Contract laboratories and small test workshops need a six-axis collaborative robot arm for the bench. It loads instruments, moves bottles and fixtures, and works beside people without a fence. The operator owns several, runs them daily and pays for repairs, so staff must be able to change a failed joint or its electronics themselves. Loose cables catch on glassware; none may hang between base and hand.

The bench has four M8 threads on a 146 mm circle, in two opposite pairs, 36° apart within a pair. An existing control box supplies 48 V and a CAN bus through one lead with an M16 plug. After the stop button, a separate 48 V, 1 A stop line goes dead at 0.5 s and the motor supply at 0.6 s. The operator's two-finger gripper (24 V, 15 W, 40 N grip, 0.8 kg) has a 31.5 mm centring boss and its own pattern of four M4 screws.

The maker builds servos and robots in small series on its own lathes and mills. It has no foundry, and €10,000 for tooling on the whole arm.

| Need | Target |
|---|---|
| Payload at the tool face, gripper fitted | 6 kg |
| Reach, shoulder axis to tool face, tool outward or down | 750 mm |
| Repeatability | ±0.2 mm |
| Turning range of base and tool | 1.5 turns in all |
| Joint speed | 100°/s |
| Mass with gripper and bench mounting | 16 kg at most |
| Bolted base | inside a 200 mm circle |
| Supply | 600 W steady, 21 A for seconds |
| Tool face | ISO 9409-1-50-4-M6 |
| Stop | category 1, IEC 60204-1; holds its load unpowered |
| Contact with people | ISO/TS 15066 |
| Protection | IP40, 10 to 35 °C |
| Joint electronics | changed without removing a joint |
| Output and price | 100 a year, €18,000 without control box |

The designer's answer:

**What 6 kg does to each joint**

I start with the link lengths, because they set every torque. An upper arm of 375 mm and a forearm of 295 mm put the first wrist axis 670 mm from the shoulder. The tool face lies 175 mm along one wrist axis and 122 mm along the next. With the tool pointing outward the reach is 670 + 122 = 792 mm; with the tool down it is 670 + 175 = 845 mm.

The worst load comes when the wrist's diagonal, √(175² + 122²) = 213 mm, lies level. The payload is then 883 mm from the shoulder: 6 × 9.81 × 0.883 = 52 N m. I estimate 7.6 kg of arm and gripper beyond the shoulder at a mean 0.57 m, another 42 N m. So the shoulder holds about 94 N m, the elbow about 48 by the same sum, and the first wrist joint about 17. The second wrist joint holds about 10 N m with the load at the tool face.

The stop adds to this. Stretched out, the load and arm have about 8 kg m² about the base. Stopping from 120°/s in 0.5 s takes 8 × 2.09 / 0.5 = 33 N m.

**One servo layout, three sizes**

A planetary gearbox would be cheaper, but 3 arcminutes of backlash at 883 mm is 0.8 mm, four times the repeatability allowed. I take strain wave gears of 100:1, each with a crossed roller output bearing. A 19-bit encoder on the output resolves 0.01 mm at full reach; a second one serves the motor.

Six equal servos would share every part, but the large envelope, 88 × 120 mm, has 2.4 times the volume of the 63 × 98 one, and that weight would hang from the shoulder. I use pairs: 88 mm for base and shoulder, 63 for elbow and first wrist joint, 53 for the last two. A 53 mm servo at the first wrist joint would give 14 N m where 17 are needed.

At 72% efficiency the large motor gives 1.5 × 100 × 0.72 = 108 N m steadily, and its gear allows 204 N m in peaks. The middle size gives 50 and 70 N m, and the small one 14 and 36, where the gear sets the steady limit. The drive boards cap the current at the gear's peak. Stopping the shoulder needs 94 + 33 = 127 N m of its 204. The elbow's 48 against 50 is thin.

Spring-applied brakes sit on the motor shafts. At the shoulder 2 N m × 100 holds 200 N m, and at the elbow 1 × 100 holds 100, both about twice the load without counting gear friction. They hang on the stop line alone, so they close at 0.5 s while the motors still hold.

The wave generator has to run within 0.02 mm of the gear's centre. Slip fits in series would use that up, so one bore of the motor housing is shrunk 0.03 mm onto shield, circular spline and gear housing. Only the rotor bearings slide, with 0.01 mm of play.

**Cylinders, knees and tubes**

Cast T-shaped housings would hide the joints well, but their patterns would take the tooling money and every seat would still need machining. Instead each servo's housing is the arm's skin, a plain turned cylinder in 6061-T6. Seven milled knees turn the axis through a right angle. Each is a round foot with an upright ring, cut from a turned bar. Printed PA12 caps close their backs and need no mould.

The links are 65 mm tubes with 2.5 mm walls, 229 and 205 mm long. Turning the longer one from solid would start with 2 kg of bar for 0.3 kg of tube. Stiffness sets the diameter: with the tool down, 6 kg bends the upper tube by 37,100 × 229 / (69,000 × 240,000) = 0.0005 rad, which is 0.3 mm at the tool; a 50 mm tube of that wall would give 0.7. Stress is low. Where the bore is opened to 61 mm, the full 204 N m makes 204,000 / 6,050 = 34 MPa, and three times that beside the cross pin's hole, 101 against a yield of 240. A loaded stop's 127 N m makes 63 there, under the fatigue strength of about 95.

Turned ends are bonded into the tubes, with a cross pin driven in while the glue is wet to set the link's two axes parallel. The upper arm begins with a cone from 88 to 65 mm; three like plugs serve the other ends. The forearm folds beside the upper arm with 110 − 65 = 45 mm between the tubes. That clears a finger but not a hand.

At the bench, a 170 mm plate takes the bench's screws and carries the 120 mm foot on four M8 screws and two dowels. The tool flange is 7075-T6, with the standard pattern; an adapter carries the gripper's own screws.

**Wires through the middle**

A cable outside the arm would have to wrap one and a half turns and would catch on things. Every joint therefore has a bore, 17 mm in the large servos and 11 mm in the others. Loose wires for power, stop line and CAN run through it from board to board. Slit grommets and clips grip them, and they twist over the free length between. Each lead is plugged at both ends, apart from the supply socket's tail, so it can be replaced alone.

The drive boards are rings at the rear of each servo, standing in the foot, knee or collar behind it. Under a closed cap they would run hot, so an aluminium block bonded to the brake and a soft pad lead their heat into the housing. I estimate about 105 °C at the large board's bridges at rated current, still to be tested. A small board in the hand makes 24 V, 1 A for the gripper and ends the bus.

**Putting it together, and mending it**

Each servo is built and run in on its own: stator and rotor, shield, gear group, then brake, encoders and board from the rear. The encoder hubs unscrew with their rings on, so the brake can be reached. The arm goes up from the base. A knee's foot screws go in first, because the servo then covers them. Each lead is threaded with its axis at mid travel.

Two screws free a cap, and four boards come out there. The base board comes out through the foot once the arm is off its plate. The fifth axis sits under a knee; a window in that knee's foot reaches its bus plugs, but changing its board means taking the servo off.

**Against the brief**

- Payload: not shown at the tool face, as the elbow's 48 N m against 50 rests on estimated weights. The arm must be weighed; if it is over, the elbow needs a larger servo. Stretched out, the elbow's gear runs above its nominal 31 N m and the shoulder's a little above its 87, though both stay under their average limits of 51 and 140; that cuts the elbow gear's life to (31 / 48)³ = 27% in that pose, and life over a day's work must be worked out. Both motors need a heat run.
- Load further out: without the gripper, 6 kg may sit 90 mm from the flange if the last servo and the hand, still to be weighed, add under 1.5 N m (58.9 × 0.212 = 12.5 N m, against 14). At the fingertips the second wrist joint, and the elbow when stretched out, bear it only briefly. With a friction of 0.25 the fingers' 40 N grip holds only 2 × 40 × 0.25 / 9.81 = 2 kg anyway. That leaves no margin against a dropped bottle: above half of it, 1 kg, the fingers need jaws that reach under the load.
- Reach: met, 792 mm outward and 845 mm down.
- Repeatability: to be tested.
- Turning range: met, two turns at base and tool. Wire life is to be tested; the last lead twists 360° over about 100 mm.
- Speed: met by calculation for each joint on its own, 120 and 180°/s. Missed when more than one of shoulder, elbow and first wrist joint swings down: for the stop's sake the shoulder then keeps to 60°/s and the other two to 90. Full speed there takes a larger elbow gear, or does the buyer accept less? Two large servos at rated torque and full speed take 450 W before losses, so the controller shares the supply and not every joint can give its all at once.
- Supply: met by that limit, 12 A × 48 V = 576 W steady and 21 A in peaks.
- Mass: met, 14.25 kg estimated.
- Base: met, 170 mm; the supply plug at the rear sticks out further, to 123 mm from the axis.
- Tool face: met, four M6 on 50 mm, a 31.5 mm recess and a 6 mm dowel hole.
- Loose cables: none between base and hand; the gripper's own lead loops out beside the hand and needs a clip.
- Stop and holding: holding is met by calculation at the joints; whether the gripper keeps its grip without power is to be tested. The stop isn't shown yet, even with a limit on speed. With shoulder and elbow both swinging down at full speed, stretched out and loaded, the elbow would need about 48 N m for the weight, 15 for its own speed and 17 for the shoulder's, 80 in all against its 70; the first wrist joint can add about 5. So the controller must halve the speed of these three joints whenever more than one swings down: 48 + (15 + 17 + 5) / 2 = 67 N m. That is close to 70 for a guess; if the weighed arm needs more, the speeds must drop or the gear grow. Brake timing is to be tested.
- Contact with people: to be tested in each cell, with speed reduced where the arm can fold on a hand. Stretched out, the tool moves at 2.09 × 0.883 = 1.8 m/s; the standard's formula allows the loaded arm about 0.6 against a chest, so it needs a speed cap near people. Speed doesn't limit how hard a caught hand is squeezed, so the controller also backs a joint off when its motor current shows contact.
- IP40: running gaps are 0.5 mm against a 1 mm probe; to be tested, as is the temperature range.
- Electronics without removing a joint: missed at the base and the fifth axis, met at the other four. The foot needs a side door for the 66 mm board and its stiffness worked out anew; its screws must move apart, as their heads leave only 75 − 13 = 62 mm. At the fifth axis a door would lengthen the wrist and load the elbow further; does the buyer accept taking that servo off?
- Changing a joint: hex keys do it in the model, at base and fifth axis only after the servos that cover their screws; staff must try it.
- Price: not costed, nor are tooling and shop hours for 100 a year; all must be before release. Bar and tube stock, three servo sizes in pairs, shared small-servo cores and printed caps serve it.

**Still to do**

The model below lacks all of this; items 1 to 4 must be settled before release.

1. Program the contact back-off, speed cap and slower joint swings; measure them, and the stop out of those swings.
2. Weigh the arm and work out the elbow gear's life; try the grip with the power cut, time the brakes and run the arm's other tests named above.
3. Redraw the foot, and the plate's threads for it.
4. Get the buyer's answers on the fifth axis and the speed, and cost the arm, its tooling and its shop hours.
5. Clip the gripper's lead, and make the jaws; until then the gripper lifts 1 kg at most.

design.py (build123d, millimetres) builds the pieces and their assembly, and ends with product, the parts list, where each made piece names the folder of its shop programs. Its other words: bodies: what moves as one, the first standing still; joins: how the copies of a body hold; joints: a tree, each at 0 in the pose drawn; loops: pins that close a linkage; couples: gears, screws, belts and cables; cables: drawn only; order: each copy with the way it comes from, and how far; show: about six seconds of the product at work; stands: false if it is held, hung or bolted down; mounted: what a wall, door or bench holds; part_of: the larger machine; yearly: how many are made in a year; spec: the ratings, loads, sizes and flows of such a product; drives: what moves each axis; tools: tool points with their payload. Part 1 of 3:

FILE: design.py
"""Six-axis collaborative arm, 750 mm reach, 6 kg payload, with a two-finger gripper, on its bench plate."""

import math
from dataclasses import dataclass, replace

from build123d import *


# ---------------------------------------------------------------- links and pose
UPPER_ARM, FOREARM = 375, 295
UPPER_ARM_RISE, FOREARM_FALL, WRIST_TURN, FINGER_SPREAD = 42, 49, 4, 25  # degrees
RATIO, EFFICIENCY = 100, 0.72  # of the gears

# ---------------------------------------------------------------- fits and edges
EDGE = 0.4  # lead-in chamfer
SEAT, PILOT = 0.02, 0.03  # a seat is H7 over, a pilot f7 under its size
BOND = 0.06  # play of a bonded motor or brake seat
PRESS, BEARING_PRESS = 0.04, 0.01  # interference, on seats held to IT6
# Cam and flexspline run within 0.02 of the circular spline: the only play between them is that of the rotor bearings' outer rings.
SHRINK, CAM_PRESS, CUP_PRESS, RING_PLAY = 0.03, 0.02, 0.01, 0.01  # IT6; the housings go on warmed to 80 C
PILOT_L, PILOT_WALL, RECESS_L = 1.5, 1.5, 2  # pilot and recess at each end of a servo
RING_WALL = 1  # of a knee's pilots, through which a servo's board comes out
DOWEL_D, DOWEL_IN, DOWEL_SLOT = 3, 4, 3.6
PITCH = {2: 0.4, 2.5: 0.45, 3: 0.5, 4: 0.7, 5: 0.8, 6: 1, 8: 1.25}  # ISO 261
CLEAR = {2: 2.4, 2.5: 2.9, 3: 3.4, 4: 4.5, 5: 5.5, 6: 6.6, 8: 9}  # ISO 273
HEAD = {2: (3.8, 1.5), 2.5: (4.5, 2), 3: (5.5, 2.5), 4: (7, 3), 5: (8.5, 4), 6: (10, 5), 8: (13, 6)}  # ISO 4762: across, key

# ---------------------------------------------------------------- servos
RUN_GAP, SEAM_GAP = 0.5, 0.2
SPIGOT_L, SHIELD_T = 6, 3
CAM_FLAT, SHIM_T = 0.3, 0.15  # flats under the wave generator, the flexspline's friction shim
TUBE_COLLAR, LINER_T, LINER_FLARE = 1, 0.2, 2  # the cable tube's collar, and its nylon liner's wall and mouth
WAVE_L, LIP = 0.5, 1  # wave spring as fitted, and the lip that locates the rear bearing
POCKET_WALL = 2  # round the rear bearing, where the winding reaches into the bulkhead
BRAKE_FLANGE, DISC_T, BRAKE_TEETH, BRAKE_TOOTH = 2, 2, 18, (0.6, 1.6)  # a tooth's height and width
POST_ANGLE, BRAKE_SCREW_ANGLE = 60, 90
HUB_NECK, HUB_PILOT, HUB_PITCH, HUB_RELIEF, HUB_SLOT = 5, 2, 0.5, 0.9, (2.5, 1)  # of the screwed encoder hubs
ENCODER_TOP, ENCODER_T, ENCODER_SHIM, READ_HEAD = 8.5, 1.5, 0.2, (4, 5, 2)
BOARD_T, HEADER_FLOOR, PEG_D = 1.6, 1, 1.8  # a power header's pegs stand in the board
BLOCK_T, BLOCK_GAP, BLOCK_PLAY, BLOCK_END = 6.5, 1, 0.6, 4  # a heat block, its room round hub and standoffs, its ends beyond these
BLOCK_FOOT_T, BLOCK_FOOT_PLAY = 4, 0.2  # of the slim servo's block, in the housing's bore below the next pilot
THERMAL_PAD_T, THERMAL_PAD_GAP, SLIM_PAD_GAP = 5, 2.5, 1.5  # before the board squeezes it, and its room to bulge toward the hub
GROMMET_RIM, GROMMET_LIP = 1, 0.7  # its rims' thickness and overhang
CLIP_T, CLIP_REACH = 0.5, 6.5  # a cable clip's strip, and from its screw to its loop
AWG = {16: 2, 18: 1.6, 20: 1.3}  # the bus's power wires, over their insulation
BUS_COLOURS = ("blue plastic", "red plastic", "orange plastic", "yellow plastic")  # 0 V, 48 V, stop line, CAN pair
SIGNAL_D, PAIR_D, BEND = 1.2, 0.8, 3.1  # stop line and CAN pair; brake's and thermistor's pair; a bend's radius in diameters


@dataclass
class Bearing:
    """A thin-section ball bearing, sealed on both sides (2RS)."""

    name: str
    bore: float
    d: float
    w: float


B6702, B6703, B6705 = Bearing("6702", 15, 21, 4), Bearing("6703", 17, 23, 4), Bearing("6705", 25, 32, 4)  # ISO 15
B6803, B6805 = Bearing("6803", 17, 26, 5), Bearing("6805", 25, 37, 7)  # ISO 15


@dataclass
class Core:
    """What lies round the axis of a servo. The two smaller servos share one core."""

    name: str
    tube_bore: float
    front: Bearing  # floats on the wave spring
    rear: Bearing  # locates the rotor both ways
    steady: Bearing  # carries the cable tube at its encoder ring
    rotor_bore: float
    brake_hub: float
    rings: tuple  # bore and outside of the output's and of the motor's encoder ring

    def __post_init__(self):
        self.tube_d = self.tube_bore + 2
        self.shaft_bore = self.tube_d + 1
        self.cup_bore = self.shaft_bore - 0.2
        self.hub_pilot = self.tube_d + 5
        self.shaft_d = self.rear.bore
        self.brake_seat = self.shaft_d - 0.2
        self.end_d = self.shaft_d - 1  # both shaft ends
        self.flats = self.end_d + 0.1


SMALL_CORE = Core("small", 11, B6703, B6803, B6702, rotor_bore=19, brake_hub=19.6, rings=((15, 20.5), (23, 28.5)))
LARGE_CORE = Core("large", 17, B6805, B6805, B6705, rotor_bore=28, brake_hub=28.6, rings=((25, 31.5), (34, 42)))


@dataclass
class Connector:
    """A keyed board header and its plug: their size together, and where along y the wires enter."""

    name: str
    what: str
    size: tuple
    wires: tuple = (0,)
    header: tuple = ()  # its height and wall, where the plug is a piece of its own
    angled: bool = False  # the wires leave toward +x
    pegs: bool = False  # a thick pin goes through the board under each wire


XT30 = Connector("Power", "XT30, 2 poles, 500 V 15 A, peak 30 A, 16 to 18 AWG", (5.2, 10.2, 18), (-2.5, 2.5), header=(10.7, 0.6), pegs=True)
CONTACT = Connector("Contact", "sleeved 2 mm gold round contact, 1 pole, 60 V 15 A, peak 30 A, 16 to 22 AWG", (4, 4, 12), header=(6, 1), pegs=True)
DF13 = Connector("Signal", "DF13, 3 poles, 150 V 1 A, 26 to 30 AWG", (3.4, 5.4, 5.3), (-1.2, 0.6), header=(3.6, 0.5))
MR30 = Connector("Motor connector large", "MR30 header with its plug, 3 poles, 500 V 15 A, peak 30 A", (5.2, 12.2, 17), (-3.5, 0, 3.5), pegs=True)
PICO_LOCK_6 = Connector("Motor connector medium", "Pico-Lock 2.0 header with latching plug, 6 poles, 250 V 6.5 A each, two to a phase", (7.6, 16, 2),
                        (-5, -3, -1, 1, 3, 5), angled=True)
PICO_LOCK_4 = Connector("Motor connector small", "Pico-Lock 2.0 header with latching plug, 4 poles, 250 V 6.5 A", (7.6, 12, 2), (-3, -1, 1), angled=True)
SUR = Connector("Thermistor connector", "SUR header with its plug, 2 poles, 0.5 A", (2, 3.8, 3.9))
PICOBLADE = Connector("Brake connector", "PicoBlade header with its plug, 2 poles, 125 V 1 A", (3.2, 4.3, 5.7))
PICO_LOCK_BUS = replace(PICO_LOCK_4, name="Bus connector", wires=(1, 3, -2))  # 0 V, 48 V, CAN pair
EZMATE = Connector("Outlet connector", "Pico-EZmate header with its plug, pressed in from above, 4 poles, 50 V 2 A", (4.5, 6.6, 1.6), (-1.8, -0.6, 0.6, 1.8), angled=True)


@dataclass
class Socket:
    """A connector at its place on a board."""

    kind: Connector
    x: float
    y: float = 0
    turn: float = 0

    def __post_init__(self):
        depth, _, height = self.kind.size
        self.place = Pos(self.x, self.y) * Rot(0, 0, self.turn)
        self.ends = [(self.place * (Pos(depth / 2, y, height / 2) if self.kind.angled else Pos(0, y, height))).position for y in self.kind.wires]


def brake_socket(r, angle):
    return Socket(PICOBLADE, r * math.cos(math.radians(angle)), r * math.sin(math.radians(angle)), angle)


@dataclass
class DriveBoard:
    name: str
    d: float
    notch: float  # from the axis to the notch for the motor's leads
    head_angles: tuple  # output and motor encoder
    bus_amps: float  # peak, for this axis and all beyond it
    ports: tuple  # two like sets of bus sockets, in parallel: 0 V, 48 V, signals
    motor: Socket
    thermistor: Socket
    brake: Socket

    def __post_init__(self):
        self.sockets = [self.motor, self.thermistor, self.brake, *self.ports[0], *self.ports[1]]
        self.leads = [*self.motor.ends, *self.thermistor.ends]
        self.brake_lead_r = self.d / 2 - PAIR_D


LARGE_BOARD = DriveBoard(
    "large", 66, 30.5, (195, 210), bus_amps=21,
    ports=([Socket(XT30, -2, 12.7, 90), Socket(DF13, -14, 11)], [Socket(XT30, -6, -20, 270), Socket(DF13, 4.5, -20.5, 90)]),
    motor=Socket(MR30, 20.5, 1.5), thermistor=Socket(SUR, 27, 7.5, 270), brake=brake_socket(26, 130))
MEDIUM_BOARD = DriveBoard(
    "medium", 47.4, 19.5, (240, 210), bus_amps=12,
    ports=([Socket(CONTACT, -9.5, 1), Socket(CONTACT, -14, -0.5), Socket(DF13, -17, -8, 25)],
           [Socket(CONTACT, -2.3, 11), Socket(CONTACT, 2.3, 11), Socket(DF13, -8, 8, 135)]),
    motor=Socket(PICO_LOCK_6, 14), thermistor=Socket(SUR, 16, 11.2, 90), brake=brake_socket(17.5, 130))
SMALL_BOARD = DriveBoard(
    "small", 37.4, 16, (242, 213), bus_amps=6,
    ports=([Socket(CONTACT, -9.3, -2.2), Socket(CONTACT, -9, 2.4), Socket(DF13, -13.4, 5.6)],
           [Socket(CONTACT, -5.5, 14.3), Socket(CONTACT, -9.8, 12.4), Socket(DF13, -6.6, 8, 90)]),
    motor=Socket(PICO_LOCK_4, 10.7), thermistor=Socket(SUR, 12, 9.2, 270), brake=brake_socket(12.9, 85))


@dataclass
class Servo:
    """One size of servo. Its z runs from the output face to the rear face."""

    d: float
    length: float
    core: Core
    board: DriveBoard
    bore: float  # the face at both ends: pilot, screw circle, screws
    circle: float
    screws: int
    screw: float
    flange_t: float
    gear: int  # strain wave set and output bearing
    gear_d: float
    stack_circle: float
    stack_screws: int
    seal: tuple  # bore, outside, width
    hub_circle: float
    hub_holes: int
    race_d: float
    race_w: float
    cup_d: float
    cup_l: float
    cup_room: float
    spline_w: float
    boss_t: float
    boss_circle: float
    boss_screws: int
    boss_screw: float
    oring: tuple  # bore, cord
    stator_d: float  # motor and its leads
    stator_bore: float
    stack_l: float
    winding: float
    phase_d: float
    lead_r: float
    lead_slot: tuple  # from the axis, length, width: it passes the motor's plug
    brake_d: float  # brake and standoffs
    brake_l: float
    post_circle: float
    post_screw: float
    post_flats: float
    screw_l: tuple  # stack, flexspline, output flange, brake, board
    motor_nm: tuple  # rated, peak, brake
    coil: tuple  # N m for each ampere of crest current; a phase's ohms and millihenries
    gear_nm: tuple  # the gear's limits: average torque, repeated peak
    grams: tuple  # stator, rotor, brake
    slots: int = 12
    magnets: int = 14
    pocket_l: float = 0  # how far the winding reaches into the bulkhead
    pad_angles: tuple = (0,)  # of the thermal pads under the board

    def __post_init__(self):
        c = self.core
        self.hub_d, self.cord_room = self.seal[0], 0.8 * self.oring[1]
        self.groove_d = self.oring[0] + 2 * self.oring[1]
        self.z_gear = self.flange_t + RUN_GAP
        self.z_collar = self.z_gear + PILOT_L + SEAM_GAP + TUBE_COLLAR
        self.z_race = self.z_gear + self.seal[2]
        self.z_cup = self.z_race + self.race_w + RUN_GAP
        self.z_shield = self.z_cup + self.cup_l
        self.z_spline = self.z_shield - self.spline_w
        self.z_seam = self.z_spline - SPIGOT_L
        self.z_motor = self.z_shield + SHIELD_T
        self.z_wave = self.z_shield + SHIELD_T / 2
        self.z_front = self.z_wave + WAVE_L
        self.z_stack = max(self.z_front + c.front.w, self.z_motor + self.winding) + RUN_GAP
        self.z_stack_end = self.z_stack + self.stack_l
        self.z_pocket = self.z_stack_end + self.winding + RUN_GAP
        self.z_bulkhead = self.z_pocket - self.pocket_l
        self.z_rear = self.z_bulkhead + LIP
        self.z_brake = self.z_rear + c.rear.w
        self.z_encoder = self.z_brake + self.brake_l
        self.z_neck = self.z_encoder - HUB_NECK
        self.z_top = self.z_encoder + ENCODER_TOP
        self.z_rings = self.z_top - ENCODER_T
        self.z_steady = self.z_rings - LIP - c.steady.w
        self.z_tail = self.z_steady - RUN_GAP
        self.z_board = self.z_top + RUN_GAP + READ_HEAD[2]
        self.z_plugs = self.z_board + BOARD_T
        self.post_l = self.z_board - self.z_encoder
        self.web_t = self.z_brake - self.z_pocket
        self.pocket_bore, self.winding_room = c.rear.d + 2 * POCKET_WALL, self.stator_d - 1
        self.boss_d = self.boss_circle + 2 * self.boss_screw + 0.5
        self.disc_d = self.post_circle - self.post_screw - 2
        self.lead_pitch = self.phase_d + 0.3
        self.torque = [min(round(motor * RATIO * EFFICIENCY), gear) for motor, gear in zip(self.motor_nm, self.gear_nm)]
        self.phase_amps = round(self.torque[1] / (RATIO * EFFICIENCY) / self.coil[0], 1)  # the board's current limit, which guards the gear


# The gears have the lengths, housing bores and limits of the CSG-2A cup sets.
BIG = Servo(88, 120, LARGE_CORE, LARGE_BOARD, bore=70, circle=79, screws=10, screw=4, flange_t=8,
            gear=25, gear_d=85, stack_circle=75, stack_screws=16, seal=(55, 63, 5), hub_circle=47, hub_holes=16, race_d=58, race_w=10,
            cup_d=63.5, cup_l=34, cup_room=66, spline_w=10, boss_t=4, boss_circle=32, boss_screws=8, boss_screw=5, oring=(67, 1),
            stator_d=68, stator_bore=44, stack_l=22, winding=5, phase_d=1.8, lead_r=32, lead_slot=(28.5, 22, 10),
            brake_d=66, brake_l=17, post_circle=58, post_screw=3, post_flats=5, screw_l=(55, 12, 12, 20, 6),
            motor_nm=(1.5, 4.7, 2), coil=(0.13, 0.18, 0.35), gear_nm=(140, 204), grams=(300, 135, 275))
MID = Servo(63, 98, SMALL_CORE, MEDIUM_BOARD, bore=50, circle=57, screws=10, screw=3, flange_t=6,
            gear=17, gear_d=60, stack_circle=54, stack_screws=16, seal=(40, 47, 4), hub_circle=34, hub_holes=16, race_d=43, race_w=8,
            cup_d=43.2, cup_l=26.5, cup_room=45, spline_w=6.5, boss_t=3, boss_circle=23, boss_screws=8, boss_screw=4, oring=(46, 1),
            stator_d=48, stator_bore=36, stack_l=22, slots=18, magnets=20, winding=3, pocket_l=2, phase_d=1.3, lead_r=22, lead_slot=(21.5, 17, 5),
            brake_d=47, brake_l=18, post_circle=42, post_screw=2, post_flats=3, screw_l=(45, 10, 10, 20, 5),
            motor_nm=(0.7, 2.2, 1), coil=(0.09, 0.3, 0.18), gear_nm=(51, 70), grams=(128, 110, 160))
SLIM = Servo(53, 92, SMALL_CORE, SMALL_BOARD, bore=40, circle=46, screws=6, screw=3, flange_t=5,
             gear=14, gear_d=50, stack_circle=44, stack_screws=8, seal=(30, 37, 4), hub_circle=24, hub_holes=12, race_d=35, race_w=6.5,
             cup_d=35.6, cup_l=23.5, cup_room=38, spline_w=6, boss_t=2.5, boss_circle=20, boss_screws=6, boss_screw=3, oring=(38, 0.6),
             stator_d=38, stator_bore=25, stack_l=16, winding=3, phase_d=1, lead_r=17.6, lead_slot=(16.5, 13, 5),
             brake_d=39, brake_l=14, post_circle=33, post_screw=2, post_flats=3, screw_l=(40, 8, 8, 16, 5),
             motor_nm=(0.27, 0.85, 0.32), coil=(0.09, 0.96, 0.45), gear_nm=(14, 36), grams=(72, 21, 75),
             pad_angles=tuple(BRAKE_SCREW_ANGLE + 45 + 120 * k for k in range(2)))

# ---------------------------------------------------------------- knees and caps
RING_FACE = 6  # from the foot's axis to the face that takes the servo
SADDLE_GAP, CAP_GAP, CAP_WALL = 0.3, 0.5, 2
HEAD_PLAY = 0.5  # of the ring's screw heads in their wells
BUSH_WALL, BUSH_RIM, BUSH_BARB = 0.7, 1, 0.3  # lines the cable way
WAY_D, WAY_GRIP = 12, 3  # a cable way that takes a grommet, and the wall round it
WINDOW_INSET, WINDOW_CORNER = 0.5, 3.5
CAP_SCREW, CAP_FLOOR, CAP_BOSS, CAP_WELL = 2.5, 3, 8.4, 5.2


@dataclass
class Knee:
    """A ring on a round foot. The origin is where the axes cross; the foot lies toward -z, the ring's servo toward +x."""

    name: str
    d: float
    h: float  # from the ring's axis to the foot's face
    ring_t: float
    rim: float  # height of the foot under the cap
    ring: Servo
    foot: Servo
    room_d: float  # under the cap: it clears the ring's screw wells and leaves the cheeks a land
    ring_hole: float
    foot_grip: float
    foot_well: float
    foot_room: float
    way_d: float
    screw_l: tuple  # ring, foot
    window: bool = False  # in place of the cable way, over the sockets of a board under the foot

    def __post_init__(self):
        self.r = self.d / 2
        self.back = RING_FACE - self.ring_t
        self.saddle_d = self.ring.d + 2 * SADDLE_GAP
        self.ring_well = self.ring.screw + 0.4
        self.way_x = self.back - GROMMET_LIP - self.way_d / 2
        self.floor_t = self.h - self.foot_room - self.room_d / 2
        self.window_x, self.window_r = self.back - WINDOW_INSET, self.foot.bore / 2 - RING_WALL - WINDOW_INSET
        self.blend = self.r / 2
        self.title = "Window knee" if self.window else f"{self.name} knee"


SHOULDER = Knee("Shoulder", 90, 57, 10, 11, BIG, BIG, room_d=86.6, ring_hole=4.8, foot_grip=8.5, foot_well=8.8, foot_room=8, way_d=16, screw_l=(12, 16))
ELBOW = Knee("Elbow", 66, 42, 8, 7, MID, SLIM, room_d=63.6, ring_hole=3.4, foot_grip=6.5, foot_well=7, foot_room=8, way_d=WAY_D, screw_l=(10, 12))
WINDOW = replace(ELBOW, window=True)
WRIST = Knee("Wrist", 56, 33, 8, 4, SLIM, SLIM, room_d=53.6, ring_hole=3.4, foot_grip=3, foot_well=6, foot_room=4, way_d=WAY_D, screw_l=(10, 8))

# ---------------------------------------------------------------- base
PLATE_D, PLATE_T = 170, 12
BENCH_CIRCLE, BENCH_ANGLE, BENCH_SPREAD = 146, 60, 18
BENCH_SCREW_L = 20  # into the bench's steel frame
FOOT_D, FOOT_H, FOOT_SKIRT, FOOT_NECK = 120, 54, 28, 46
FOOT_CIRCLE, FOOT_LUG, FOOT_RECESS, FOOT_DOWEL = 106, 14, 14, 6
FOOT_ROOM_D, FOOT_ROOM_H = 88, 35
INLET_Z, INLET_X, INLET_THREAD, INLET_L, INLET_SPOT = 14, 58, 16, 16, 22  # M16 x 1.5 panel socket

# ---------------------------------------------------------------- arm tubes
TUBE_D, TUBE_WALL = 65, 2.5
TUBE_SEAT, TUBE_LAP, TUBE_BOND, SLEEVE_BORE = 61, 25, 0.15, 55
CROSS_PIN, CROSS_PIN_L = 4, 6  # clocks each bonded end
CONE_SKIRT, CONE_L = 14, 44
PLUG_RIM, PLUG_T = 3, 8
UPPER_TUBE = UPPER_ARM - SHOULDER.h - CONE_L - PLUG_RIM - ELBOW.h
FORE_TUBE = FOREARM - 2 * (ELBOW.h + PLUG_RIM)
COLLAR_D, COLLAR_T = 59, 8

# ---------------------------------------------------------------- hand
TOOL_D, TOOL_CIRCLE, TOOL_RECESS, TOOL_DOWEL, TOOL_RECESS_L = 63, 50, 31.5, 6, 6  # ISO 9409-1-50-4-M6
HAND_L, TOOL_T = 16, 8
HAND_BORE, HAND_WEB, HAND_GRIP, HAND_CIRCLE = 36, (2, 2 + WAY_GRIP), 7, 54
HAND_ANGLES, HAND_DOWEL_ANGLE, TOOL_DOWEL_ANGLE = [90 * k + side * 18 for k in range(4) for side in (1, -1)], 135, -45
TOOL_BOARD_D, TOOL_BOARD_CIRCLE, TOOL_BOARD_SCREW, TOOL_BOARD_LIFT, SPACER_D = 34, 27, 2, 3, 4.4
TOOL_BUS, TOOL_OUTLET = Socket(PICO_LOCK_BUS, 0, -10.7, 90), Socket(EZMATE, 0, 9.5, 90)  # on the tool board
OUTLET_Z, OUTLET_Y, OUTLET_THREAD, OUTLET_SPOT = 10, 30.5, 8, 11  # M8 x 1 panel socket
OUTLET_COLOURS = ("brown plastic", "blue plastic", "white plastic", "black plastic")  # 24 V, 0 V, RS-485 A and B
ADAPTER_T, ADAPTER_GRIP, ADAPTER_PILOT = 11, 4.5, 3
GRIPPER_SCREWS = [(side * x, y) for x, y in ((18, 20), (9.5, -25)) for side in (1, -1)]
GRIPPER_FLANGE, GRIPPER_L, GRIPPER_T, GRIPPER_NECK, GRIPPER_W = 4, 96, 30, 46, 60
CRANK_PIVOT, GUIDE_PIVOT = (8, 87), (22, 73)
LINK_L, LINK_W, LINK_T, PIVOT_D, TONGUE_T = 55, 12, 18, 4, 8
FINGER_L, FINGER_RANGE = 60, (-2, 64)
BOX_SIZE, BOX_Z = (28, 17, 24), 21


# ================================================================ features
@dataclass
class Holes:
    """A pattern of like holes. face lies at their mouths and looks out of the metal; kind is drill, flat, ream or tap."""

    name: str
    kind: str
    d: float
    depth: float
    face: Plane
    spots: list
    blind: bool = False
    fine: float = 0

    @property
    def pitch(self):
        return self.fine or PITCH[self.d]

    @property
    def drill_d(self):
        return self.d - (self.pitch if self.kind == "tap" else 0.2 if self.kind == "ream" else 0)

    @property
    def drill_depth(self):
        return self.depth + self.blind * (3 * self.pitch if self.kind == "tap" else 0.8 if self.kind == "ream" else 0)


def front(z):
    return Plane((0, 0, z), x_dir=(-1, 0, 0), z_dir=(0, 0, -1))


def rear(z):
    return Plane.XY.offset(z)


def at_angles(circle, *angles):
    return [(circle / 2 * math.cos(math.radians(a)), circle / 2 * math.sin(math.radians(a))) for a in angles]


def around(circle, count, start=0):
    return at_angles(circle, *(start + 360 * k / count for k in range(count)))


def cut_holes(*patterns):
    for holes in patterns:
        with Locations(holes.face), Locations(*holes.spots):
            Cylinder(holes.d / 2, holes.depth, align=HANGING, mode=Mode.SUBTRACT)
            if holes.drill_depth > holes.depth:
                Cylinder(holes.drill_d / 2, holes.drill_depth, align=HANGING, mode=Mode.SUBTRACT)


def threads_of(*patterns):
    return [{"male": False, "d": h.d, "pitch": h.pitch, "from": h.face.from_local_coords((x, y, 0)), "to": h.face.from_local_coords((x, y, -h.depth))}
            for h in patterns for x, y in h.spots]


class Round(float):
    """A corner's radius, where a plain number is its chamfer."""


def half_section(outside, inside):
    """The sketch of a turned piece, from two rows of corners (diameter, z, chamfer or Round), both with z rising."""
    corners = [*outside, *reversed(inside)]
    with BuildSketch(Plane.XZ) as section:
        with BuildLine():
            Polyline(*[(c[0] / 2, c[1]) for c in corners], close=True)
        make_face()
        for d, z, size in (c for c in corners if len(c) == 3):
            corner = section.vertices().sort_by_distance((d / 2, z, 0))[0]
            (fillet if isinstance(size, Round) else chamfer)(corner, float(size))
    return section.sketch


def ring_section(bore, d, z0, z1, edge=0):
    ends = (edge,) if edge else ()
    return half_section([(d, z0, *ends), (d, z1, *ends)], [(bore, z0, *ends), (bore, z1, *ends)])


def face_holes(s, face, depth, blind=False):
    """The screw circle and dowel hole at either end of a servo."""
    return [Holes("link screws", "tap", s.screw, depth, face, around(s.circle, s.screws), blind),
            Holes("dowel", "ream", DOWEL_D + SEAT, DOWEL_IN + 0.5 if blind else depth, face, at_angles(s.circle, 90), blind)]


STANDING = (Align.CENTER, Align.CENTER, Align.MIN)
HANGING = (Align.CENTER, Align.CENTER, Align.MAX)


# ================================================================ servo: made pieces
def motor_housing_section(s):
    c, z0, z_step = s.core, s.z_seam + SEAM_GAP, s.z_brake + PILOT_L
    skirt, seat, room, lip, brake = s.gear_d - SHRINK, s.stator_d + BOND, s.winding_room, c.rear.d - 3, s.brake_d + BOND
    return half_section(
        [(s.d, z0, EDGE), (s.d, s.length, EDGE)],
        [(skirt, z0, EDGE), (skirt, s.z_motor), (seat, s.z_motor, EDGE), (seat, s.z_stack_end), (room, s.z_stack_end), (room, s.z_bulkhead),
         (lip, s.z_bulkhead), (lip, s.z_rear), (c.rear.d + RING_PLAY, s.z_rear), (c.rear.d + RING_PLAY, s.z_brake, 0.3),
         (brake, s.z_brake), (brake, z_step), (s.bore + SEAT, z_step + (s.bore - s.brake_d) / 2), (s.bore + SEAT, s.length, EDGE)])


def motor_housing_holes(s):
    return [Holes("stack screws", "tap", s.screw, 9, front(s.z_motor), around(s.stack_circle, s.stack_screws), blind=True),
            *face_holes(s, rear(s.length), 2 * s.screw + 1, blind=True)]


def bulkhead_holes(s):
    return Holes("brake screws", "tap", s.post_screw, s.web_t, rear(s.z_brake), around(s.post_circle, 3, BRAKE_SCREW_ANGLE))


def make_motor_housing(s):
    x, length, width = s.lead_slot
    with BuildPart() as housing:
        revolve(motor_housing_section(s), Axis.Z)
        if s.pocket_l:
            revolve(ring_section(s.pocket_bore, s.winding_room, s.z_bulkhead, s.z_pocket), Axis.Z, mode=Mode.SUBTRACT)
        cut_holes(*motor_housing_holes(s), bulkhead_holes(s))
        with BuildSketch(rear(s.z_bulkhead - RUN_GAP)), Locations((x, 0)):
            SlotOverall(length, width, rotation=90)
        extrude(amount=s.length, mode=Mode.SUBTRACT)
    return housing.part


def gear_housing_section(s):
    seat, web, spigot, z_web = s.gear_d - SHRINK, s.cup_room, s.gear_d, s.z_race + s.race_w
    groove, z0, z1 = s.groove_d, z_web + s.cord_room, s.z_spline - s.cord_room
    return half_section([(s.d, s.z_gear, EDGE), (s.d, s.z_seam, EDGE), (spigot, s.z_seam), (spigot, s.z_spline, EDGE)],
                        [(seat, s.z_gear, EDGE), (seat, z_web), (groove, z_web), (groove, z0), (web, z0), (web, z1), (groove, z1), (groove, s.z_spline)])


def stack_holes(s, z0, z1):
    return Holes("stack screws", "drill", CLEAR[s.screw], z1 - z0, rear(z1), around(s.stack_circle, s.stack_screws))


def gear_housing_holes(s):
    return [stack_holes(s, s.z_race + s.race_w, s.z_spline)]


def make_gear_housing(s):
    with BuildPart() as housing:
        revolve(gear_housing_section(s), Axis.Z)
        cut_holes(*gear_housing_holes(s))
    return housing.part


def shield_section(s):
    b, z0 = s.core.front, s.z_shield + s.cord_room
    rim, hub, lip, z1 = s.gear_d, min(b.d + 4, s.stator_bore + 0.4), b.d - 3, s.z_front + b.w
    return half_section(
        [(rim, s.z_shield, EDGE), (rim, s.z_motor, EDGE), (hub, s.z_motor), (hub, z1, 0.3)],
        [(s.groove_d, s.z_shield), (s.groove_d, z0), (lip, z0), (lip, s.z_wave), (b.d + RING_PLAY, s.z_wave), (b.d + RING_PLAY, z1, EDGE)])


def shield_holes(s):
    return [stack_holes(s, s.z_shield, s.z_motor)]


def make_shield(s):
    with BuildPart() as shield:
        revolve(shield_section(s), Axis.Z)
        cut_holes(*shield_holes(s))
    return shield.part


def output_flange_section(s):
    c, pilot, z1 = s.core, s.core.hub_pilot - PILOT, s.z_gear + PILOT_L
    return half_section(
        [(s.d, 0, EDGE), (s.d, s.flange_t, EDGE), (s.hub_d, s.flange_t), (s.hub_d, s.z_gear), (pilot, s.z_gear), (pilot, z1, EDGE)],
        [(s.bore + SEAT, 0, EDGE), (s.bore + SEAT, RECESS_L), (c.tube_bore, RECESS_L, Round(LINER_FLARE)), (c.tube_bore, z1, EDGE)])


def hub_spots(s):
    """The hub's screws and its two dowels, which are not opposite, so that the flange fits one way."""
    spots = around(s.hub_circle, s.hub_holes)
    dowels = [spots.pop(s.hub_holes // 2 - 1), spots.pop(0)]
    return spots, dowels


def output_flange_holes(s):
    (screws, dowels), grip = hub_spots(s), s.z_gear - RECESS_L
    return [*face_holes(s, front(0), s.flange_t), Holes("hub screws", "drill", CLEAR[s.screw], grip, front(RECESS_L), screws),
            Holes("hub dowel", "ream", DOWEL_D + SEAT, grip, front(RECESS_L), dowels[1:])]


def dowel_slot_face(s):
    """The mouth of the slot that takes the hub's second dowel. Its x points at the first, so that their distance is free."""
    slot, hole = (front(RECESS_L).from_local_coords(dowel) for dowel in hub_spots(s)[1])
    return Plane(slot, x_dir=hole - slot, z_dir=(0, 0, -1))


def make_output_flange(s):
    with BuildPart() as flange:
        revolve(output_flange_section(s), Axis.Z)
        cut_holes(*output_flange_holes(s))
        with BuildSketch(dowel_slot_face(s)):
            SlotOverall(DOWEL_SLOT, DOWEL_D + SEAT)
        extrude(amount=-s.z_gear, mode=Mode.SUBTRACT)
    return flange.part


def cable_tube_section(s):
    c, z0, z1 = s.core, s.z_collar - TUBE_COLLAR, s.z_rings - ENCODER_SHIM
    collar, seat, land, z_land = c.hub_pilot - 1, c.shaft_bore + PRESS, c.cup_bore + CUP_PRESS, s.z_cup + s.boss_t
    return half_section([(collar, z0), (collar, s.z_collar), (seat, s.z_collar), (seat, s.z_cup - 2), (land, s.z_cup - 1), (land, z_land),
                         (c.tube_d, z_land + 1), (c.tube_d, z1, 0.3)], [(c.tube_bore, z0, 0.8), (c.tube_bore, z1, 0.2)])


def make_cable_tube(s):
    """Pressed into the output bearing; it centres the flexspline and takes the output's angle to the rear."""
    with BuildPart() as tube:
        revolve(cable_tube_section(s), Axis.Z)
    return tube.part


def rotor_shaft_seats(s):
    """The ground seats (diameter, from, to): wave generator, front bearing, and rear bearing with its lead-in."""
    c = s.core
    return [(c.end_d + CAM_PRESS, s.z_spline, s.z_shield), (c.shaft_d + BEARING_PRESS, s.z_shield, s.z_front + c.front.w),
            (c.shaft_d + BEARING_PRESS, s.z_rear, s.z_brake)]


def rotor_shaft_section(s, stock=0):
    c = s.core
    (cam, z0, _), (seat, _, z_rotor), (_, _, z_seat) = [(d + 2 * stock, a, b) for d, a, b in rotor_shaft_seats(s)]
    rotor, collar, z_collar, z_thread = c.rotor_bore - BOND, c.rotor_bore + 2, s.z_stack_end + 2, s.z_neck + HUB_PILOT
    return half_section(
        [(cam, z0, 0.3), (cam, s.z_shield), (seat, s.z_shield, 0.2), (seat, z_rotor), (rotor, z_rotor, 0.3), (rotor, s.z_stack_end),
         (collar, s.z_stack_end), (collar, z_collar), (rotor, z_collar), (rotor, s.z_rear), (seat, s.z_rear), (seat, z_seat - RUN_GAP),
         (c.brake_seat, s.z_brake), (c.brake_seat, z_thread, 0.2), (c.end_d, z_thread), (c.end_d, s.z_tail, 0.3)],
        [(c.shaft_bore, z0, 0.3), (c.shaft_bore, s.z_tail, 0.3)])


def make_rotor_shaft(s):
    c = s.core
    with BuildPart() as shaft:
        revolve(rotor_shaft_section(s), Axis.Z)
        with Locations(*[(0, side * (c.flats / 2 + 1), s.z_brake - RUN_GAP) for side in (1, -1)]):  # two flats drive the brake's hub
            Box(c.shaft_d, 2, s.brake_l, align=STANDING, mode=Mode.SUBTRACT)
        with Locations(*[(0, side * (c.end_d / 2 - CAM_FLAT + 1), s.z_shield) for side in (1, -1)]):  # and two the wave generator
            Box(c.shaft_d, 2, s.spline_w, align=HANGING, mode=Mode.SUBTRACT)
    return shaft.part


def hub_threads(s):
    """The fine threads (diameter, from, to) of the rotor shaft and its encoder hub, and of the cable tube and its hub."""
    c, z0 = s.core, s.z_neck + HUB_PILOT + HUB_RELIEF
    return {"shaft": (c.end_d, s.z_tail, z0), "motor hub": (c.end_d, z0 + RUN_GAP, s.z_tail),
            "tube": (c.tube_d, s.z_rings - ENCODER_SHIM, s.z_steady - 1), "output hub": (c.tube_d, s.z_steady, s.z_rings - HUB_RELIEF)}


def motor_hub_section(s, tap=0):
    c, (bore, d), (thread, z_thread, _) = s.core, s.core.rings[1], hub_threads(s)["motor hub"]
    neck, seat, z_body = c.brake_hub - 0.4, c.steady.d + SEAT, s.z_encoder + RUN_GAP
    return half_section(
        [(neck, s.z_neck, 0.3), (neck, z_body), (d, z_body, EDGE), (d, s.z_rings), (bore - PILOT, s.z_rings), (bore - PILOT, s.z_top, 0.2)],
        [(c.brake_seat + SEAT, s.z_neck, 0.3), (c.brake_seat + SEAT, z_thread), (thread - tap, z_thread), (thread - tap, s.z_tail),
         (c.steady.d - 2, s.z_tail), (c.steady.d - 2, s.z_steady), (seat, s.z_steady), (seat, s.z_top, 0.3)])


def output_hub_section(s, tap=0):
    c, thread = s.core, hub_threads(s)["output hub"][0]
    seat, collar, z_collar = c.steady.bore - PILOT, c.steady.bore + 1.6, s.z_rings - LIP + SEAM_GAP
    return half_section(
        [(seat, s.z_steady, 0.3), (seat, z_collar), (collar, z_collar), (collar, s.z_rings), (seat, s.z_rings), (seat, s.z_top, 0.2)],
        [(thread - tap, s.z_steady, 0.2 + tap / 2), (thread - tap, s.z_rings), (c.tube_bore, s.z_rings), (c.tube_bore, s.z_top, Round(0.8))])


def make_encoder_hub(s, section):
    """Screwed on by a slotted key, with threadlocker; it comes off with its ring, so that brake and gear can be reached."""
    with BuildPart() as hub:
        revolve(section(s), Axis.Z)
        with Locations(rear(s.z_top)):
            Box(s.d, *HUB_SLOT, align=HANGING, mode=Mode.SUBTRACT)
    return hub.part


def post_spots(s):
    return around(s.post_circle, 3, POST_ANGLE)


def lead_notch(s, floor):
    """The way of the motor's leads past the rim of brake or board."""
    with BuildSketch() as notch:
        with Locations((floor, 0)):
            RectangleRounded(s.d, len(s.board.leads) * s.lead_pitch + 1, 1, align=(Align.MIN, Align.CENTER))
    return notch.sketch


def board_outline(s):
    b, notch = s.board, lead_notch(s, s.board.notch)
    with BuildSketch() as outline:
        Circle(b.d / 2)
        Circle(s.core.tube_bore / 2, mode=Mode.SUBTRACT)
        add(notch, mode=Mode.SUBTRACT)
        with Locations(*at_angles(b.d, b.brake.turn)):
            Circle(2 * PAIR_D, mode=Mode.SUBTRACT)
    return outline.sketch


def make_drive_board(s):
    pegs = [(end.X, end.Y) for socket in s.board.sockets if socket.kind.pegs for end in socket.ends]
    with BuildPart() as board:
        extrude(board_outline(s), BOARD_T)
        cut_holes(Holes("screws", "drill", s.post_screw + 0.2, BOARD_T, rear(BOARD_T), post_spots(s)), Holes("pegs", "drill", PEG_D, BOARD_T, rear(BOARD_T), pegs))
    return board.part


def ring_part(s, gap, reach):
    """Under the board's bridges, at that gap from the encoder hub and reaching so far past two standoffs. Its flat passes the motor's leads."""
    x_ends, x_flat = post_spots(s)[0][0] - reach, s.lead_r - s.phase_d
    with BuildSketch() as outline:
        Circle(s.brake_d / 2 - RUN_GAP)
        Circle(s.core.rings[1][1] / 2 + gap, mode=Mode.SUBTRACT)
        with Locations((x_ends, 0)):
            Rectangle(x_flat - x_ends, s.d, align=(Align.MIN, Align.CENTER), mode=Mode.INTERSECT)
    return outline.sketch


def heat_block_outline(s):
    """Two standoffs locate it by their notches; a third notch bares the brake's screw."""
    notch = s.post_flats + 2 * BLOCK_PLAY
    blank = ring_part(s, BLOCK_GAP, notch / 2 + BLOCK_END)
    with BuildSketch() as outline:
        add(blank)
        with Locations(*(Rot(0, 0, angle) for angle in (POST_ANGLE, -POST_ANGLE, BRAKE_SCREW_ANGLE - 120))), Locations(((s.post_circle + notch) / 2, 0)):
            SlotCenterToCenter(notch, notch, mode=Mode.SUBTRACT)
    return outline.sketch


def thermal_pad_outline(s):
    return ring_part(s, THERMAL_PAD_GAP, -s.post_flats / 2 - BLOCK_PLAY)


def quarters(s, d, *angles):
    """Quarters of a ring round the encoder hub, their middles at these angles. Each stops short of a screw or standoff at its ends."""
    room = s.post_flats / 2 + BLOCK_PLAY
    with BuildSketch() as outline:
        with Locations(*(Rot(0, 0, angle - 45) for angle in angles)), Locations((room, room)):
            Rectangle(d, d, align=(Align.MIN, Align.MIN))
        Circle(d / 2, mode=Mode.INTERSECT)
        Circle(s.core.rings[1][1] / 2 + SLIM_PAD_GAP, mode=Mode.SUBTRACT)
    return outline.sketch


def slim_block_outline(s):
    """The housing's bore and one standoff locate it; a second notch bares the brake's screw."""
    notch, (first, last) = s.post_flats + 2 * BLOCK_PLAY, s.pad_angles
    blank = quarters(s, s.bore - BLOCK_FOOT_PLAY, first, (first + last) / 2, last)
    with BuildSketch() as outline:
        add(blank)
        with Locations(*(Rot(0, 0, angle + 120) for angle in (POST_ANGLE, BRAKE_SCREW_ANGLE))), Locations(((s.post_circle - notch) / 2, 0)):
            SlotCenterToCenter(notch, notch, mode=Mode.SUBTRACT)
    return outline.sketch


def slim_pad_outline(s, angle=0):
    return quarters(s, s.board.d, angle)


def make_heat_block(s):
    """Bonded to the brake with heat-conducting glue, it leads the drive board's heat into the housing."""
    with BuildPart() as block:
        extrude(heat_block_outline(s), BLOCK_T)
    return block.part


def make_slim_block(s):
    """Bonded likewise, across from the motor's leads. Two ribs carry its pads up through the pilot that the servo stands on."""
    with BuildPart() as block:
        extrude(slim_block_outline(s), BLOCK_FOOT_T)
        for angle in s.pad_angles:
            extrude(slim_pad_outline(s, angle), BLOCK_T)
    return block.part


def make_thermal_pad(s, outline=thermal_pad_outline):
    """Putty-soft, insulating silicone of 5 W/mK, self-adhesive below; the parts under the board sink into it."""
    with BuildPart() as pad:
        extrude(outline(s), THERMAL_PAD_T)
    return pad.part


# ================================================================ servo: bought pieces
def inner_race_holes(s):
    screws, dowels = hub_spots(s)
    return [Holes("output flange", "tap", s.screw, 2 * s.screw + 0.5, front(s.z_gear), screws),
            Holes("flexspline", "tap", s.boss_screw, s.boss_screw + 4, rear(s.z_cup - SHIM_T), around(s.boss_circle, s.boss_screws, 180 / s.hub_holes)),
            Holes("dowels", "ream", DOWEL_D - SEAT, DOWEL_IN + 0.5, front(s.z_gear), dowels)]


def make_inner_race(s):
    c, mid, roller, z0, z1 = s.core, s.z_race + s.race_w / 2, s.race_w / 4, s.z_race + RUN_GAP, s.z_cup - SHIM_T
    with BuildPart() as race:
        revolve(half_section(
            [(s.hub_d, s.z_gear, EDGE), (s.hub_d, z0), (s.race_d, z0), (s.race_d, mid - roller), (s.race_d + 2 * roller, mid), (s.race_d, mid + roller),
             (s.race_d, z1, EDGE)],
            [(c.hub_pilot, s.z_gear, EDGE), (c.hub_pilot, s.z_collar), (c.shaft_bore, s.z_collar, 0.5), (c.shaft_bore, z1)]),
            Axis.Z)  # the crossed rollers are the ridge on this ring
        cut_holes(*inner_race_holes(s))
    return race.part


def make_outer_race(s):
    """Its nose holds the output seal against a shoulder; the lip runs on the hardened inner ring."""
    bore, mid, roller, z1 = s.race_d + 0.1, s.z_race + s.race_w / 2, s.race_w / 4, s.z_race + s.race_w
    screws, (_, seat, width) = stack_holes(s, s.z_race, z1), s.seal
    with BuildPart() as race:
        revolve(half_section([(s.stack_circle, s.z_gear), (s.stack_circle, s.z_race), (s.gear_d, s.z_race, 0.2), (s.gear_d, z1, EDGE)],
                             [(seat, s.z_gear, 0.3), (seat, s.z_race), (bore, s.z_race), (bore, mid - roller), (bore + 2 * roller, mid),
                              (bore, mid + roller), (bore, z1)]), Axis.Z)
        cut_holes(Holes("screw heads", "flat", HEAD[s.screw][0] + 0.4, width, front(s.z_gear), screws.spots), screws)
    return race.part


def make_flexspline(s):
    boss, wall, z0, z_boss = s.boss_d, 0.4, s.z_cup + 0.5, s.z_cup + s.boss_t
    shell, bore = s.cup_d - 2 * wall, s.cup_d - 4 * wall
    with BuildPart() as cup:  # without its teeth
        revolve(half_section(
            [(boss, s.z_cup), (boss, z0), (shell, z0, Round(1)), (shell, s.z_spline - 1), (s.cup_d, s.z_spline), (s.cup_d, s.z_shield)],
            [(s.core.cup_bore, s.z_cup, 0.3), (s.core.cup_bore, z_boss), (boss, z_boss), (boss, z0 + wall), (bore, z0 + wall, Round(0.6)),
             (bore, s.z_shield)]), Axis.Z)
        cut_holes(Holes("screws", "drill", CLEAR[s.boss_screw], s.boss_t, rear(z_boss), inner_race_holes(s)[1].spots))
    return cup.part


def make_friction_shim(s):
    with BuildPart() as shim:
        revolve(ring_section(s.core.shaft_bore + 0.2, s.boss_d, s.z_cup - SHIM_T, s.z_cup), Axis.Z)
        cut_holes(Holes("screws", "drill", CLEAR[s.boss_screw], SHIM_T, rear(s.z_cup), inner_race_holes(s)[1].spots))
    return shim.part


def make_circular_spline(s):
    with BuildPart() as spline:
        revolve(half_section([(s.gear_d, s.z_spline, EDGE), (s.gear_d, s.z_shield, EDGE)],
                             [(s.cup_d + 0.1, s.z_spline, EDGE), (s.cup_d + 0.1, s.z_shield)]), Axis.Z)
        cut_holes(stack_holes(s, s.z_spline, s.z_shield))
    return spline.part


def make_wave_generator(s):
    d = s.cup_d - 1.7
    with BuildPart() as cam:  # the oval cam with its thin bearing is drawn round
        revolve(ring_section(s.core.end_d, d, s.z_spline, s.z_shield, 0.2), Axis.Z)
        with Locations(*[(0, side * (s.core.end_d / 2 - CAM_FLAT + 1.05), s.z_spline) for side in (1, -1)]):  # bored with two flats
            Box(s.core.end_d / 2, 2, s.spline_w, align=STANDING)
        for z in (s.z_spline, s.z_shield - 1):
            revolve(ring_section(d * 0.8, d - 2, z, z + 1), Axis.Z, mode=Mode.SUBTRACT)
    return cam.part


def make_stator(s):
    with BuildPart() as stator:
        revolve(ring_section(s.stator_bore, s.stator_d, s.z_stack, s.z_stack_end, 0.2), Axis.Z)
        with Locations(rear(s.z_stack)), PolarLocations(s.stator_bore / 2, s.slots):  # slot openings
            Box(0.8, 1.2, s.stack_l, align=STANDING, mode=Mode.SUBTRACT)
        revolve(ring_section(s.stator_bore + 1, s.stator_d - 1.6, s.z_stack - s.winding, s.z_stack_end + s.winding, 0.6), Axis.Z)  # potted windings
    return stator.part


def make_rotor(s):
    d = s.stator_bore - 0.8
    with BuildPart() as rotor:
        revolve(ring_section(s.core.rotor_bore, d, s.z_stack, s.z_stack_end, 0.3), Axis.Z)
        with Locations(rear(s.z_stack)), PolarLocations(d / 2, s.magnets):  # gaps between the magnets
            Box(2, 0.6, s.stack_l, align=STANDING, mode=Mode.SUBTRACT)
    return rotor.part


def brake_holes(s):
    face, spots = rear(s.z_encoder), bulkhead_holes(s).spots
    sunk = min(s.post_screw + 0.5, s.brake_l + s.web_t - RUN_GAP - s.screw_l[3])  # the screws end inside the bulkhead
    return [Holes("standoffs", "tap", s.post_screw, 2 * s.post_screw + 1, face, post_spots(s)),
            Holes("screw heads", "flat", HEAD[s.post_screw][0] + 0.5, sunk, face, spots),
            Holes("screws", "drill", CLEAR[s.post_screw], s.brake_l, face, spots)]

def make_brake(s):
    """A plain ring magnet. Its flange closes the rear bearing's seat."""
    c, z0, z_disc = s.core, s.z_brake, s.z_brake + BRAKE_FLANGE
    bore, z_magnet = c.brake_hub + 0.6, z_disc + DISC_T + 0.2
    groove = rear(z0) * lead_notch(s, s.lead_r - s.lead_pitch / 2)
    with BuildPart() as brake:
        revolve(half_section([(s.brake_d, z0, EDGE), (s.brake_d, s.z_encoder, EDGE)],
                             [(c.rear.d - 3, z0), (c.rear.d - 3, z_disc), (s.disc_d + 0.6, z_disc), (s.disc_d + 0.6, z_magnet), (bore, z_magnet),
                              (bore, s.z_encoder, EDGE)]), Axis.Z)
        extrude(groove, s.brake_l, mode=Mode.SUBTRACT)
        cut_holes(*brake_holes(s))
    return brake.part


def brake_spline(c, play=0):
    height, width = BRAKE_TOOTH
    with BuildSketch() as spline:
        Circle(c.brake_hub / 2 - height + play)
        with PolarLocations(c.brake_hub / 2 - height, BRAKE_TEETH):
            Rectangle(4 * height, width + play)
        Circle(c.brake_hub / 2 + play, mode=Mode.INTERSECT)
    return spline.sketch


def make_brake_hub(s):
    c, length = s.core, s.z_neck - s.z_brake
    with BuildPart() as hub:
        extrude(brake_spline(c), length)
        with BuildSketch():
            Circle((c.brake_seat + BOND) / 2)
            Rectangle(c.brake_hub, c.flats + BOND, mode=Mode.INTERSECT)
        extrude(amount=length, mode=Mode.SUBTRACT)
    return hub.part


def make_brake_disc(s):
    with BuildPart() as disc:
        Cylinder(s.disc_d / 2, DISC_T, align=STANDING)
        extrude(brake_spline(s.core, 0.06), DISC_T, mode=Mode.SUBTRACT)
    return disc.part


def make_ring(bore, d, width, edge=0):
    with BuildPart() as ring:
        revolve(ring_section(bore, d, 0, width, edge), Axis.Z)
    return ring.part


def ball_track(b, play=0):
    """Where the two rings of a ball bearing meet; the balls are a ridge on the inner ring."""
    d, mid = b.bore + 0.32 * (b.d - b.bore) + play, b.w / 2
    return [(d, 0, 0.2), (d, mid - 0.5), (d + 0.6, mid), (d, mid + 0.5), (d, b.w, 0.2)]


def make_bearing_inner(b):
    with BuildPart() as ring:
        revolve(half_section(ball_track(b), [(b.bore, 0, 0.3), (b.bore, b.w, 0.3)]), Axis.Z)
    return ring.part


def make_bearing_outer(b):
    with BuildPart() as ring:
        revolve(half_section([(b.d, 0, 0.3), (b.d, b.w, 0.3)], ball_track(b, 0.1)), Axis.Z)
    return ring.part


def make_wave_spring(c):
    return make_ring(c.front.d - 3, c.front.d - 0.6, WAVE_L)  # drawn as the room that its waves fill


def make_lip_seal(bore, d, width):
    with BuildPart() as seal:  # its rubber case is drawn as pressed in, without its oversize
        revolve(half_section([(d, 0, 0.3), (d, width, 0.3)],
                             [(bore + 1.2, 0), (bore - 0.2, width - 1), (bore + 1.2, width - 0.5), (bore + 2.4, 1), (d - 2, 1), (d - 2, width)]), Axis.Z)
    return seal.part


def make_oring(bore, cord):
    with BuildPart() as ring:
        Torus((bore + cord) / 2, cord / 2)
    return ring.part


def make_standoff(s):
    with BuildPart() as post:
        with BuildSketch():
            RegularPolygon(s.post_flats / 2, 6, major_radius=False)
        extrude(amount=s.post_l)
        Cylinder(s.post_screw / 2, 2 * s.post_screw, align=HANGING)
        cut_holes(Holes("screw", "tap", s.post_screw, 6, rear(s.post_l), [(0, 0)]))
    return post.part


def make_read_head():
    with BuildPart() as head:
        Box(*READ_HEAD, align=HANGING)
    return head.part


def connector_outline(c, inset=0):
    x, y = (side - 2 * inset for side in c.size[:2])
    with BuildSketch() as outline:
        if c is CONTACT:
            Circle(x / 2)
        else:
            Rectangle(x, y)
            chamfer(outline.vertices().sort_by_distance((x, y, 0))[0], 0.8)  # key
    return outline.sketch


def make_connector(c):
    """Header and plug are drawn as one."""
    with BuildPart() as connector:
        extrude(connector_outline(c), c.size[2])
    return connector.part


def make_header(c):
    height, wall = c.header
    mouth = rear(HEADER_FLOOR) * connector_outline(c, wall)
    with BuildPart() as header:  # without its contacts
        extrude(connector_outline(c), height)
        extrude(mouth, height, mode=Mode.SUBTRACT)
    return header.part


def make_plug(c):
    height, wall = c.header
    nose, grip = rear(HEADER_FLOOR) * connector_outline(c, wall - PRESS / 2), rear(height) * connector_outline(c)
    with BuildPart() as plug:
        extrude(nose, height - HEADER_FLOOR)
        extrude(grip, c.size[2] - height)
    return plug.part


def bundle_d(awg):
    """Over the bus's four wires, which lie two by two."""
    return round((1 + math.sqrt(2)) * AWG[awg], 1)


def make_grommet(hole, grip, awg):
    """It goes round the wires by its slit, and its hole squeezes it onto them; drawn as squeezed."""
    rim, bore, z1 = hole + 2 * GROMMET_LIP, bundle_d(awg), grip + GROMMET_RIM
    with BuildPart() as grommet:
        revolve(half_section([(rim, -GROMMET_RIM, 0.6), (rim, 0), (hole, 0), (hole, grip), (rim, grip), (rim, z1, 0.6)],
                             [(bore, -GROMMET_RIM, Round(1)), (bore, z1, Round(1))]), Axis.Z)
    return grommet.part


def make_cable_clip(s, awg):
    """Its screw draws the loop shut on the wires, which run along y; drawn shut."""
    r, width = bundle_d(awg) / 2 + CLIP_T, HEAD[s.post_screw][0] + 1
    with BuildPart() as clip:
        with BuildSketch(Plane.XZ):
            with Locations((CLIP_REACH, 0)):
                Rectangle(CLIP_REACH + width / 2, 2 * CLIP_T, align=(Align.MAX, Align.MIN))
            with Locations((CLIP_REACH, r)):
                Circle(r)
                Circle(r - CLIP_T, mode=Mode.SUBTRACT)
        extrude(amount=width / 2, both=True)
        Hole(CLEAR[s.post_screw] / 2)
    return clip.part


def make_liner(s):
    """Bonded into the output flange and flared over its mouth, it lines the whole bore; it comes out with the flange."""
    d, z0 = s.core.tube_bore - 0.1, RECESS_L - LINER_T
    flare, bore = d + 2 * LINER_FLARE + 1, d - 2 * LINER_T
    with BuildPart() as liner:
        revolve(half_section([(flare, z0), (flare, RECESS_L), (d, RECESS_L, Round(LINER_FLARE)), (d, s.z_top)],
                             [(bore, z0, Round(LINER_FLARE + LINER_T)), (bore, s.z_top)]), Axis.Z)
    return liner.part


# ================================================================ knees and caps
def knee_section(k):
    pilot, room = k.foot.bore - PILOT, k.foot.bore - 2 * RING_WALL
    with BuildSketch(Plane.XZ) as section:
        with BuildLine():
            Polyline((0, k.r), (0, k.foot_room - k.h), (room / 2, k.foot_room - k.h), (room / 2, -k.h - PILOT_L), (pilot / 2, -k.h - PILOT_L),
                     (pilot / 2, -k.h), (k.r, -k.h), (k.r, 0))
            CenterArc((0, 0), k.r, 0, 90)
        make_face()
        chamfer([*section.vertices().group_by(Axis.Y)[0], section.vertices().sort_by_distance((k.r, -k.h, 0))[0]], EDGE)
    return section.sketch


def cheek_line(k, side):
    """Where a cheek leaves the ring and where it meets the foot's rim, as (x, z); side 1 is the servo's, -1 the cap's."""
    return ((RING_FACE, -0.35 * k.r), (k.r, -k.ring.d / 2 - 2)) if side > 0 else ((k.back, 0), (-k.r, k.rim - k.h))


def cheek_cut(k, side, lift=0):
    """Side view of what is cut away beside the ring."""
    (x0, z0), (x1, z1) = cheek_line(k, side)
    x2, z2 = x0 + 1.05 * (x1 - x0), z0 + 1.05 * (z1 - z0)
    with BuildSketch(Plane.XZ) as cut:
        with BuildLine():
            Polyline((x0, k.d), (x0, z0 + lift), (x2, z2 + lift), (x2, k.d), close=True)
        make_face()
        fillet(cut.vertices().sort_by_distance((x0, z0, 0))[0], k.blend)
    return cut.sketch


def ring_plane(x, side):
    return Plane((x, 0, 0), x_dir=(0, side, 0), z_dir=(side, 0, 0))


def cap_angles(k):
    return 180 / k.ring.screws, 180 - 180 / k.ring.screws


def cap_spots(k):
    return at_angles(k.ring.circle, *cap_angles(k))


def knee_holes(k):
    ring, foot, z_floor = around(k.ring.circle, k.ring.screws), around(k.foot.circle, k.foot.screws), k.foot_grip - k.h
    cable_way = Holes("cable way", "flat", k.way_d, k.floor_t + 1.3, front(k.foot_room - k.h), [(-k.way_x, 0)], blind=True)
    return [Holes("foot screws", "drill", CLEAR[k.foot.screw], k.foot_grip, front(-k.h), foot),
            Holes("foot dowel", "ream", DOWEL_D - SEAT, DOWEL_IN, front(-k.h), at_angles(k.foot.circle, 90), blind=True),
            *([] if k.window else [cable_way]),
            Holes("ring screws", "drill", k.ring_hole, k.ring_t - k.ring_well, ring_plane(RING_FACE, 1), ring, blind=True),
            Holes("ring dowel", "ream", DOWEL_D - SEAT, DOWEL_IN, ring_plane(RING_FACE, 1), at_angles(k.ring.circle, 90), blind=True),
            Holes("ring screw heads", "flat", HEAD[k.ring.screw][0] + HEAD_PLAY, k.ring_well, ring_plane(k.back, -1), ring, blind=True),
            Holes("cap screws", "tap", CAP_SCREW, k.ring_t, ring_plane(k.back, -1), cap_spots(k)),
            Holes("foot screw heads", "flat", k.foot_well, -z_floor, rear(0), foot, blind=True)]


def make_knee(k):
    pilot, bore = k.ring.bore - PILOT, k.ring.bore - 2 * RING_WALL
    with BuildPart() as knee:
        revolve(knee_section(k), Axis.Z)
        for side, x, hollow in ((1, RING_FACE, k.saddle_d), (-1, k.back, k.room_d)):
            extrude(cheek_cut(k, side), k.d, both=True, mode=Mode.SUBTRACT)
            with Locations(ring_plane(x, side)):  # saddle for the servo, and room under the cap
                Cylinder(hollow / 2, k.r, align=STANDING, rotation=(0, 0, 90), mode=Mode.SUBTRACT)
        with Locations(ring_plane(RING_FACE, 1)):
            Cylinder(pilot / 2, PILOT_L, align=STANDING)
            Cylinder(bore / 2, 2 * k.ring_t, mode=Mode.SUBTRACT)
        chamfer(knee.faces().filter_by(Axis.X).sort_by(Axis.X)[-1].outer_wire().edges(), EDGE)
        cut_holes(*knee_holes(k))
        if k.window:
            with BuildSketch(rear(-k.h)) as window:
                Circle(k.window_r)
                with Locations((k.window_x, 0)):
                    Rectangle(k.d, k.d, align=(Align.MIN, Align.CENTER), mode=Mode.SUBTRACT)
                fillet(window.vertices().group_by(Axis.X)[-1], WINDOW_CORNER)
            extrude(amount=k.h, mode=Mode.SUBTRACT)
    return knee.part


def make_cable_bush(k):
    d, grip = k.way_d - 0.1, k.floor_t + 0.9
    length = grip + 1.5
    with BuildPart() as bush:
        revolve(half_section([(d + 2 * BUSH_RIM, -BUSH_RIM), (d + 2 * BUSH_RIM, 0), (d, 0), (d, grip), (k.way_d + 2 * BUSH_BARB, grip), (d - 0.4, length)],
                             [(d - 2 * BUSH_WALL, -BUSH_RIM, Round(1)), (d - 2 * BUSH_WALL, length)]), Axis.Z)
        with PolarLocations(d / 2, 6):  # slits let the barbs spring
            Box(3, 1, length, align=STANDING, mode=Mode.SUBTRACT)
    return bush.part


def dome_section(r, depth):
    with BuildSketch(Plane.XZ) as section:
        with BuildLine():
            Polyline((0, r), (0, -depth), (r, -depth), (r, 0))
            CenterArc((0, 0), r, 0, 90)
        make_face()
    return section.sketch


def make_cap(k):
    face = ring_plane(k.back, -1)
    with BuildPart() as room:
        revolve(dome_section(k.r - CAP_WALL, k.h), Axis.Z)
        with Locations(face), Locations(*cap_spots(k)):  # screw bosses
            Cylinder(CAP_BOSS / 2, k.d, mode=Mode.SUBTRACT)
    with BuildPart() as cap:
        revolve(dome_section(k.r, k.h), Axis.Z)
        extrude(cheek_cut(k, -1, CAP_GAP), k.d, both=True, mode=Mode.INTERSECT)
        add(room.part, mode=Mode.SUBTRACT)
        with Locations(face.offset(CAP_FLOOR)), Locations(*cap_spots(k)):
            Cylinder(CAP_WELL / 2, k.r, align=STANDING, mode=Mode.SUBTRACT)
            Cylinder(CLEAR[CAP_SCREW] / 2, CAP_FLOOR, align=HANGING, mode=Mode.SUBTRACT)
        with BuildSketch(face.offset(CAP_FLOOR + CAP_SCREW)):  # above the screw's head each well opens outward, so that its rim ends blunt
            with Locations(*(Rot(0, 0, angle) for angle in cap_angles(k))), Locations(((k.ring.circle + CAP_WELL) / 2, 0)):
                SlotCenterToCenter(CAP_WELL, CAP_WELL)
        extrude(amount=k.r, mode=Mode.SUBTRACT)
    return cap.part
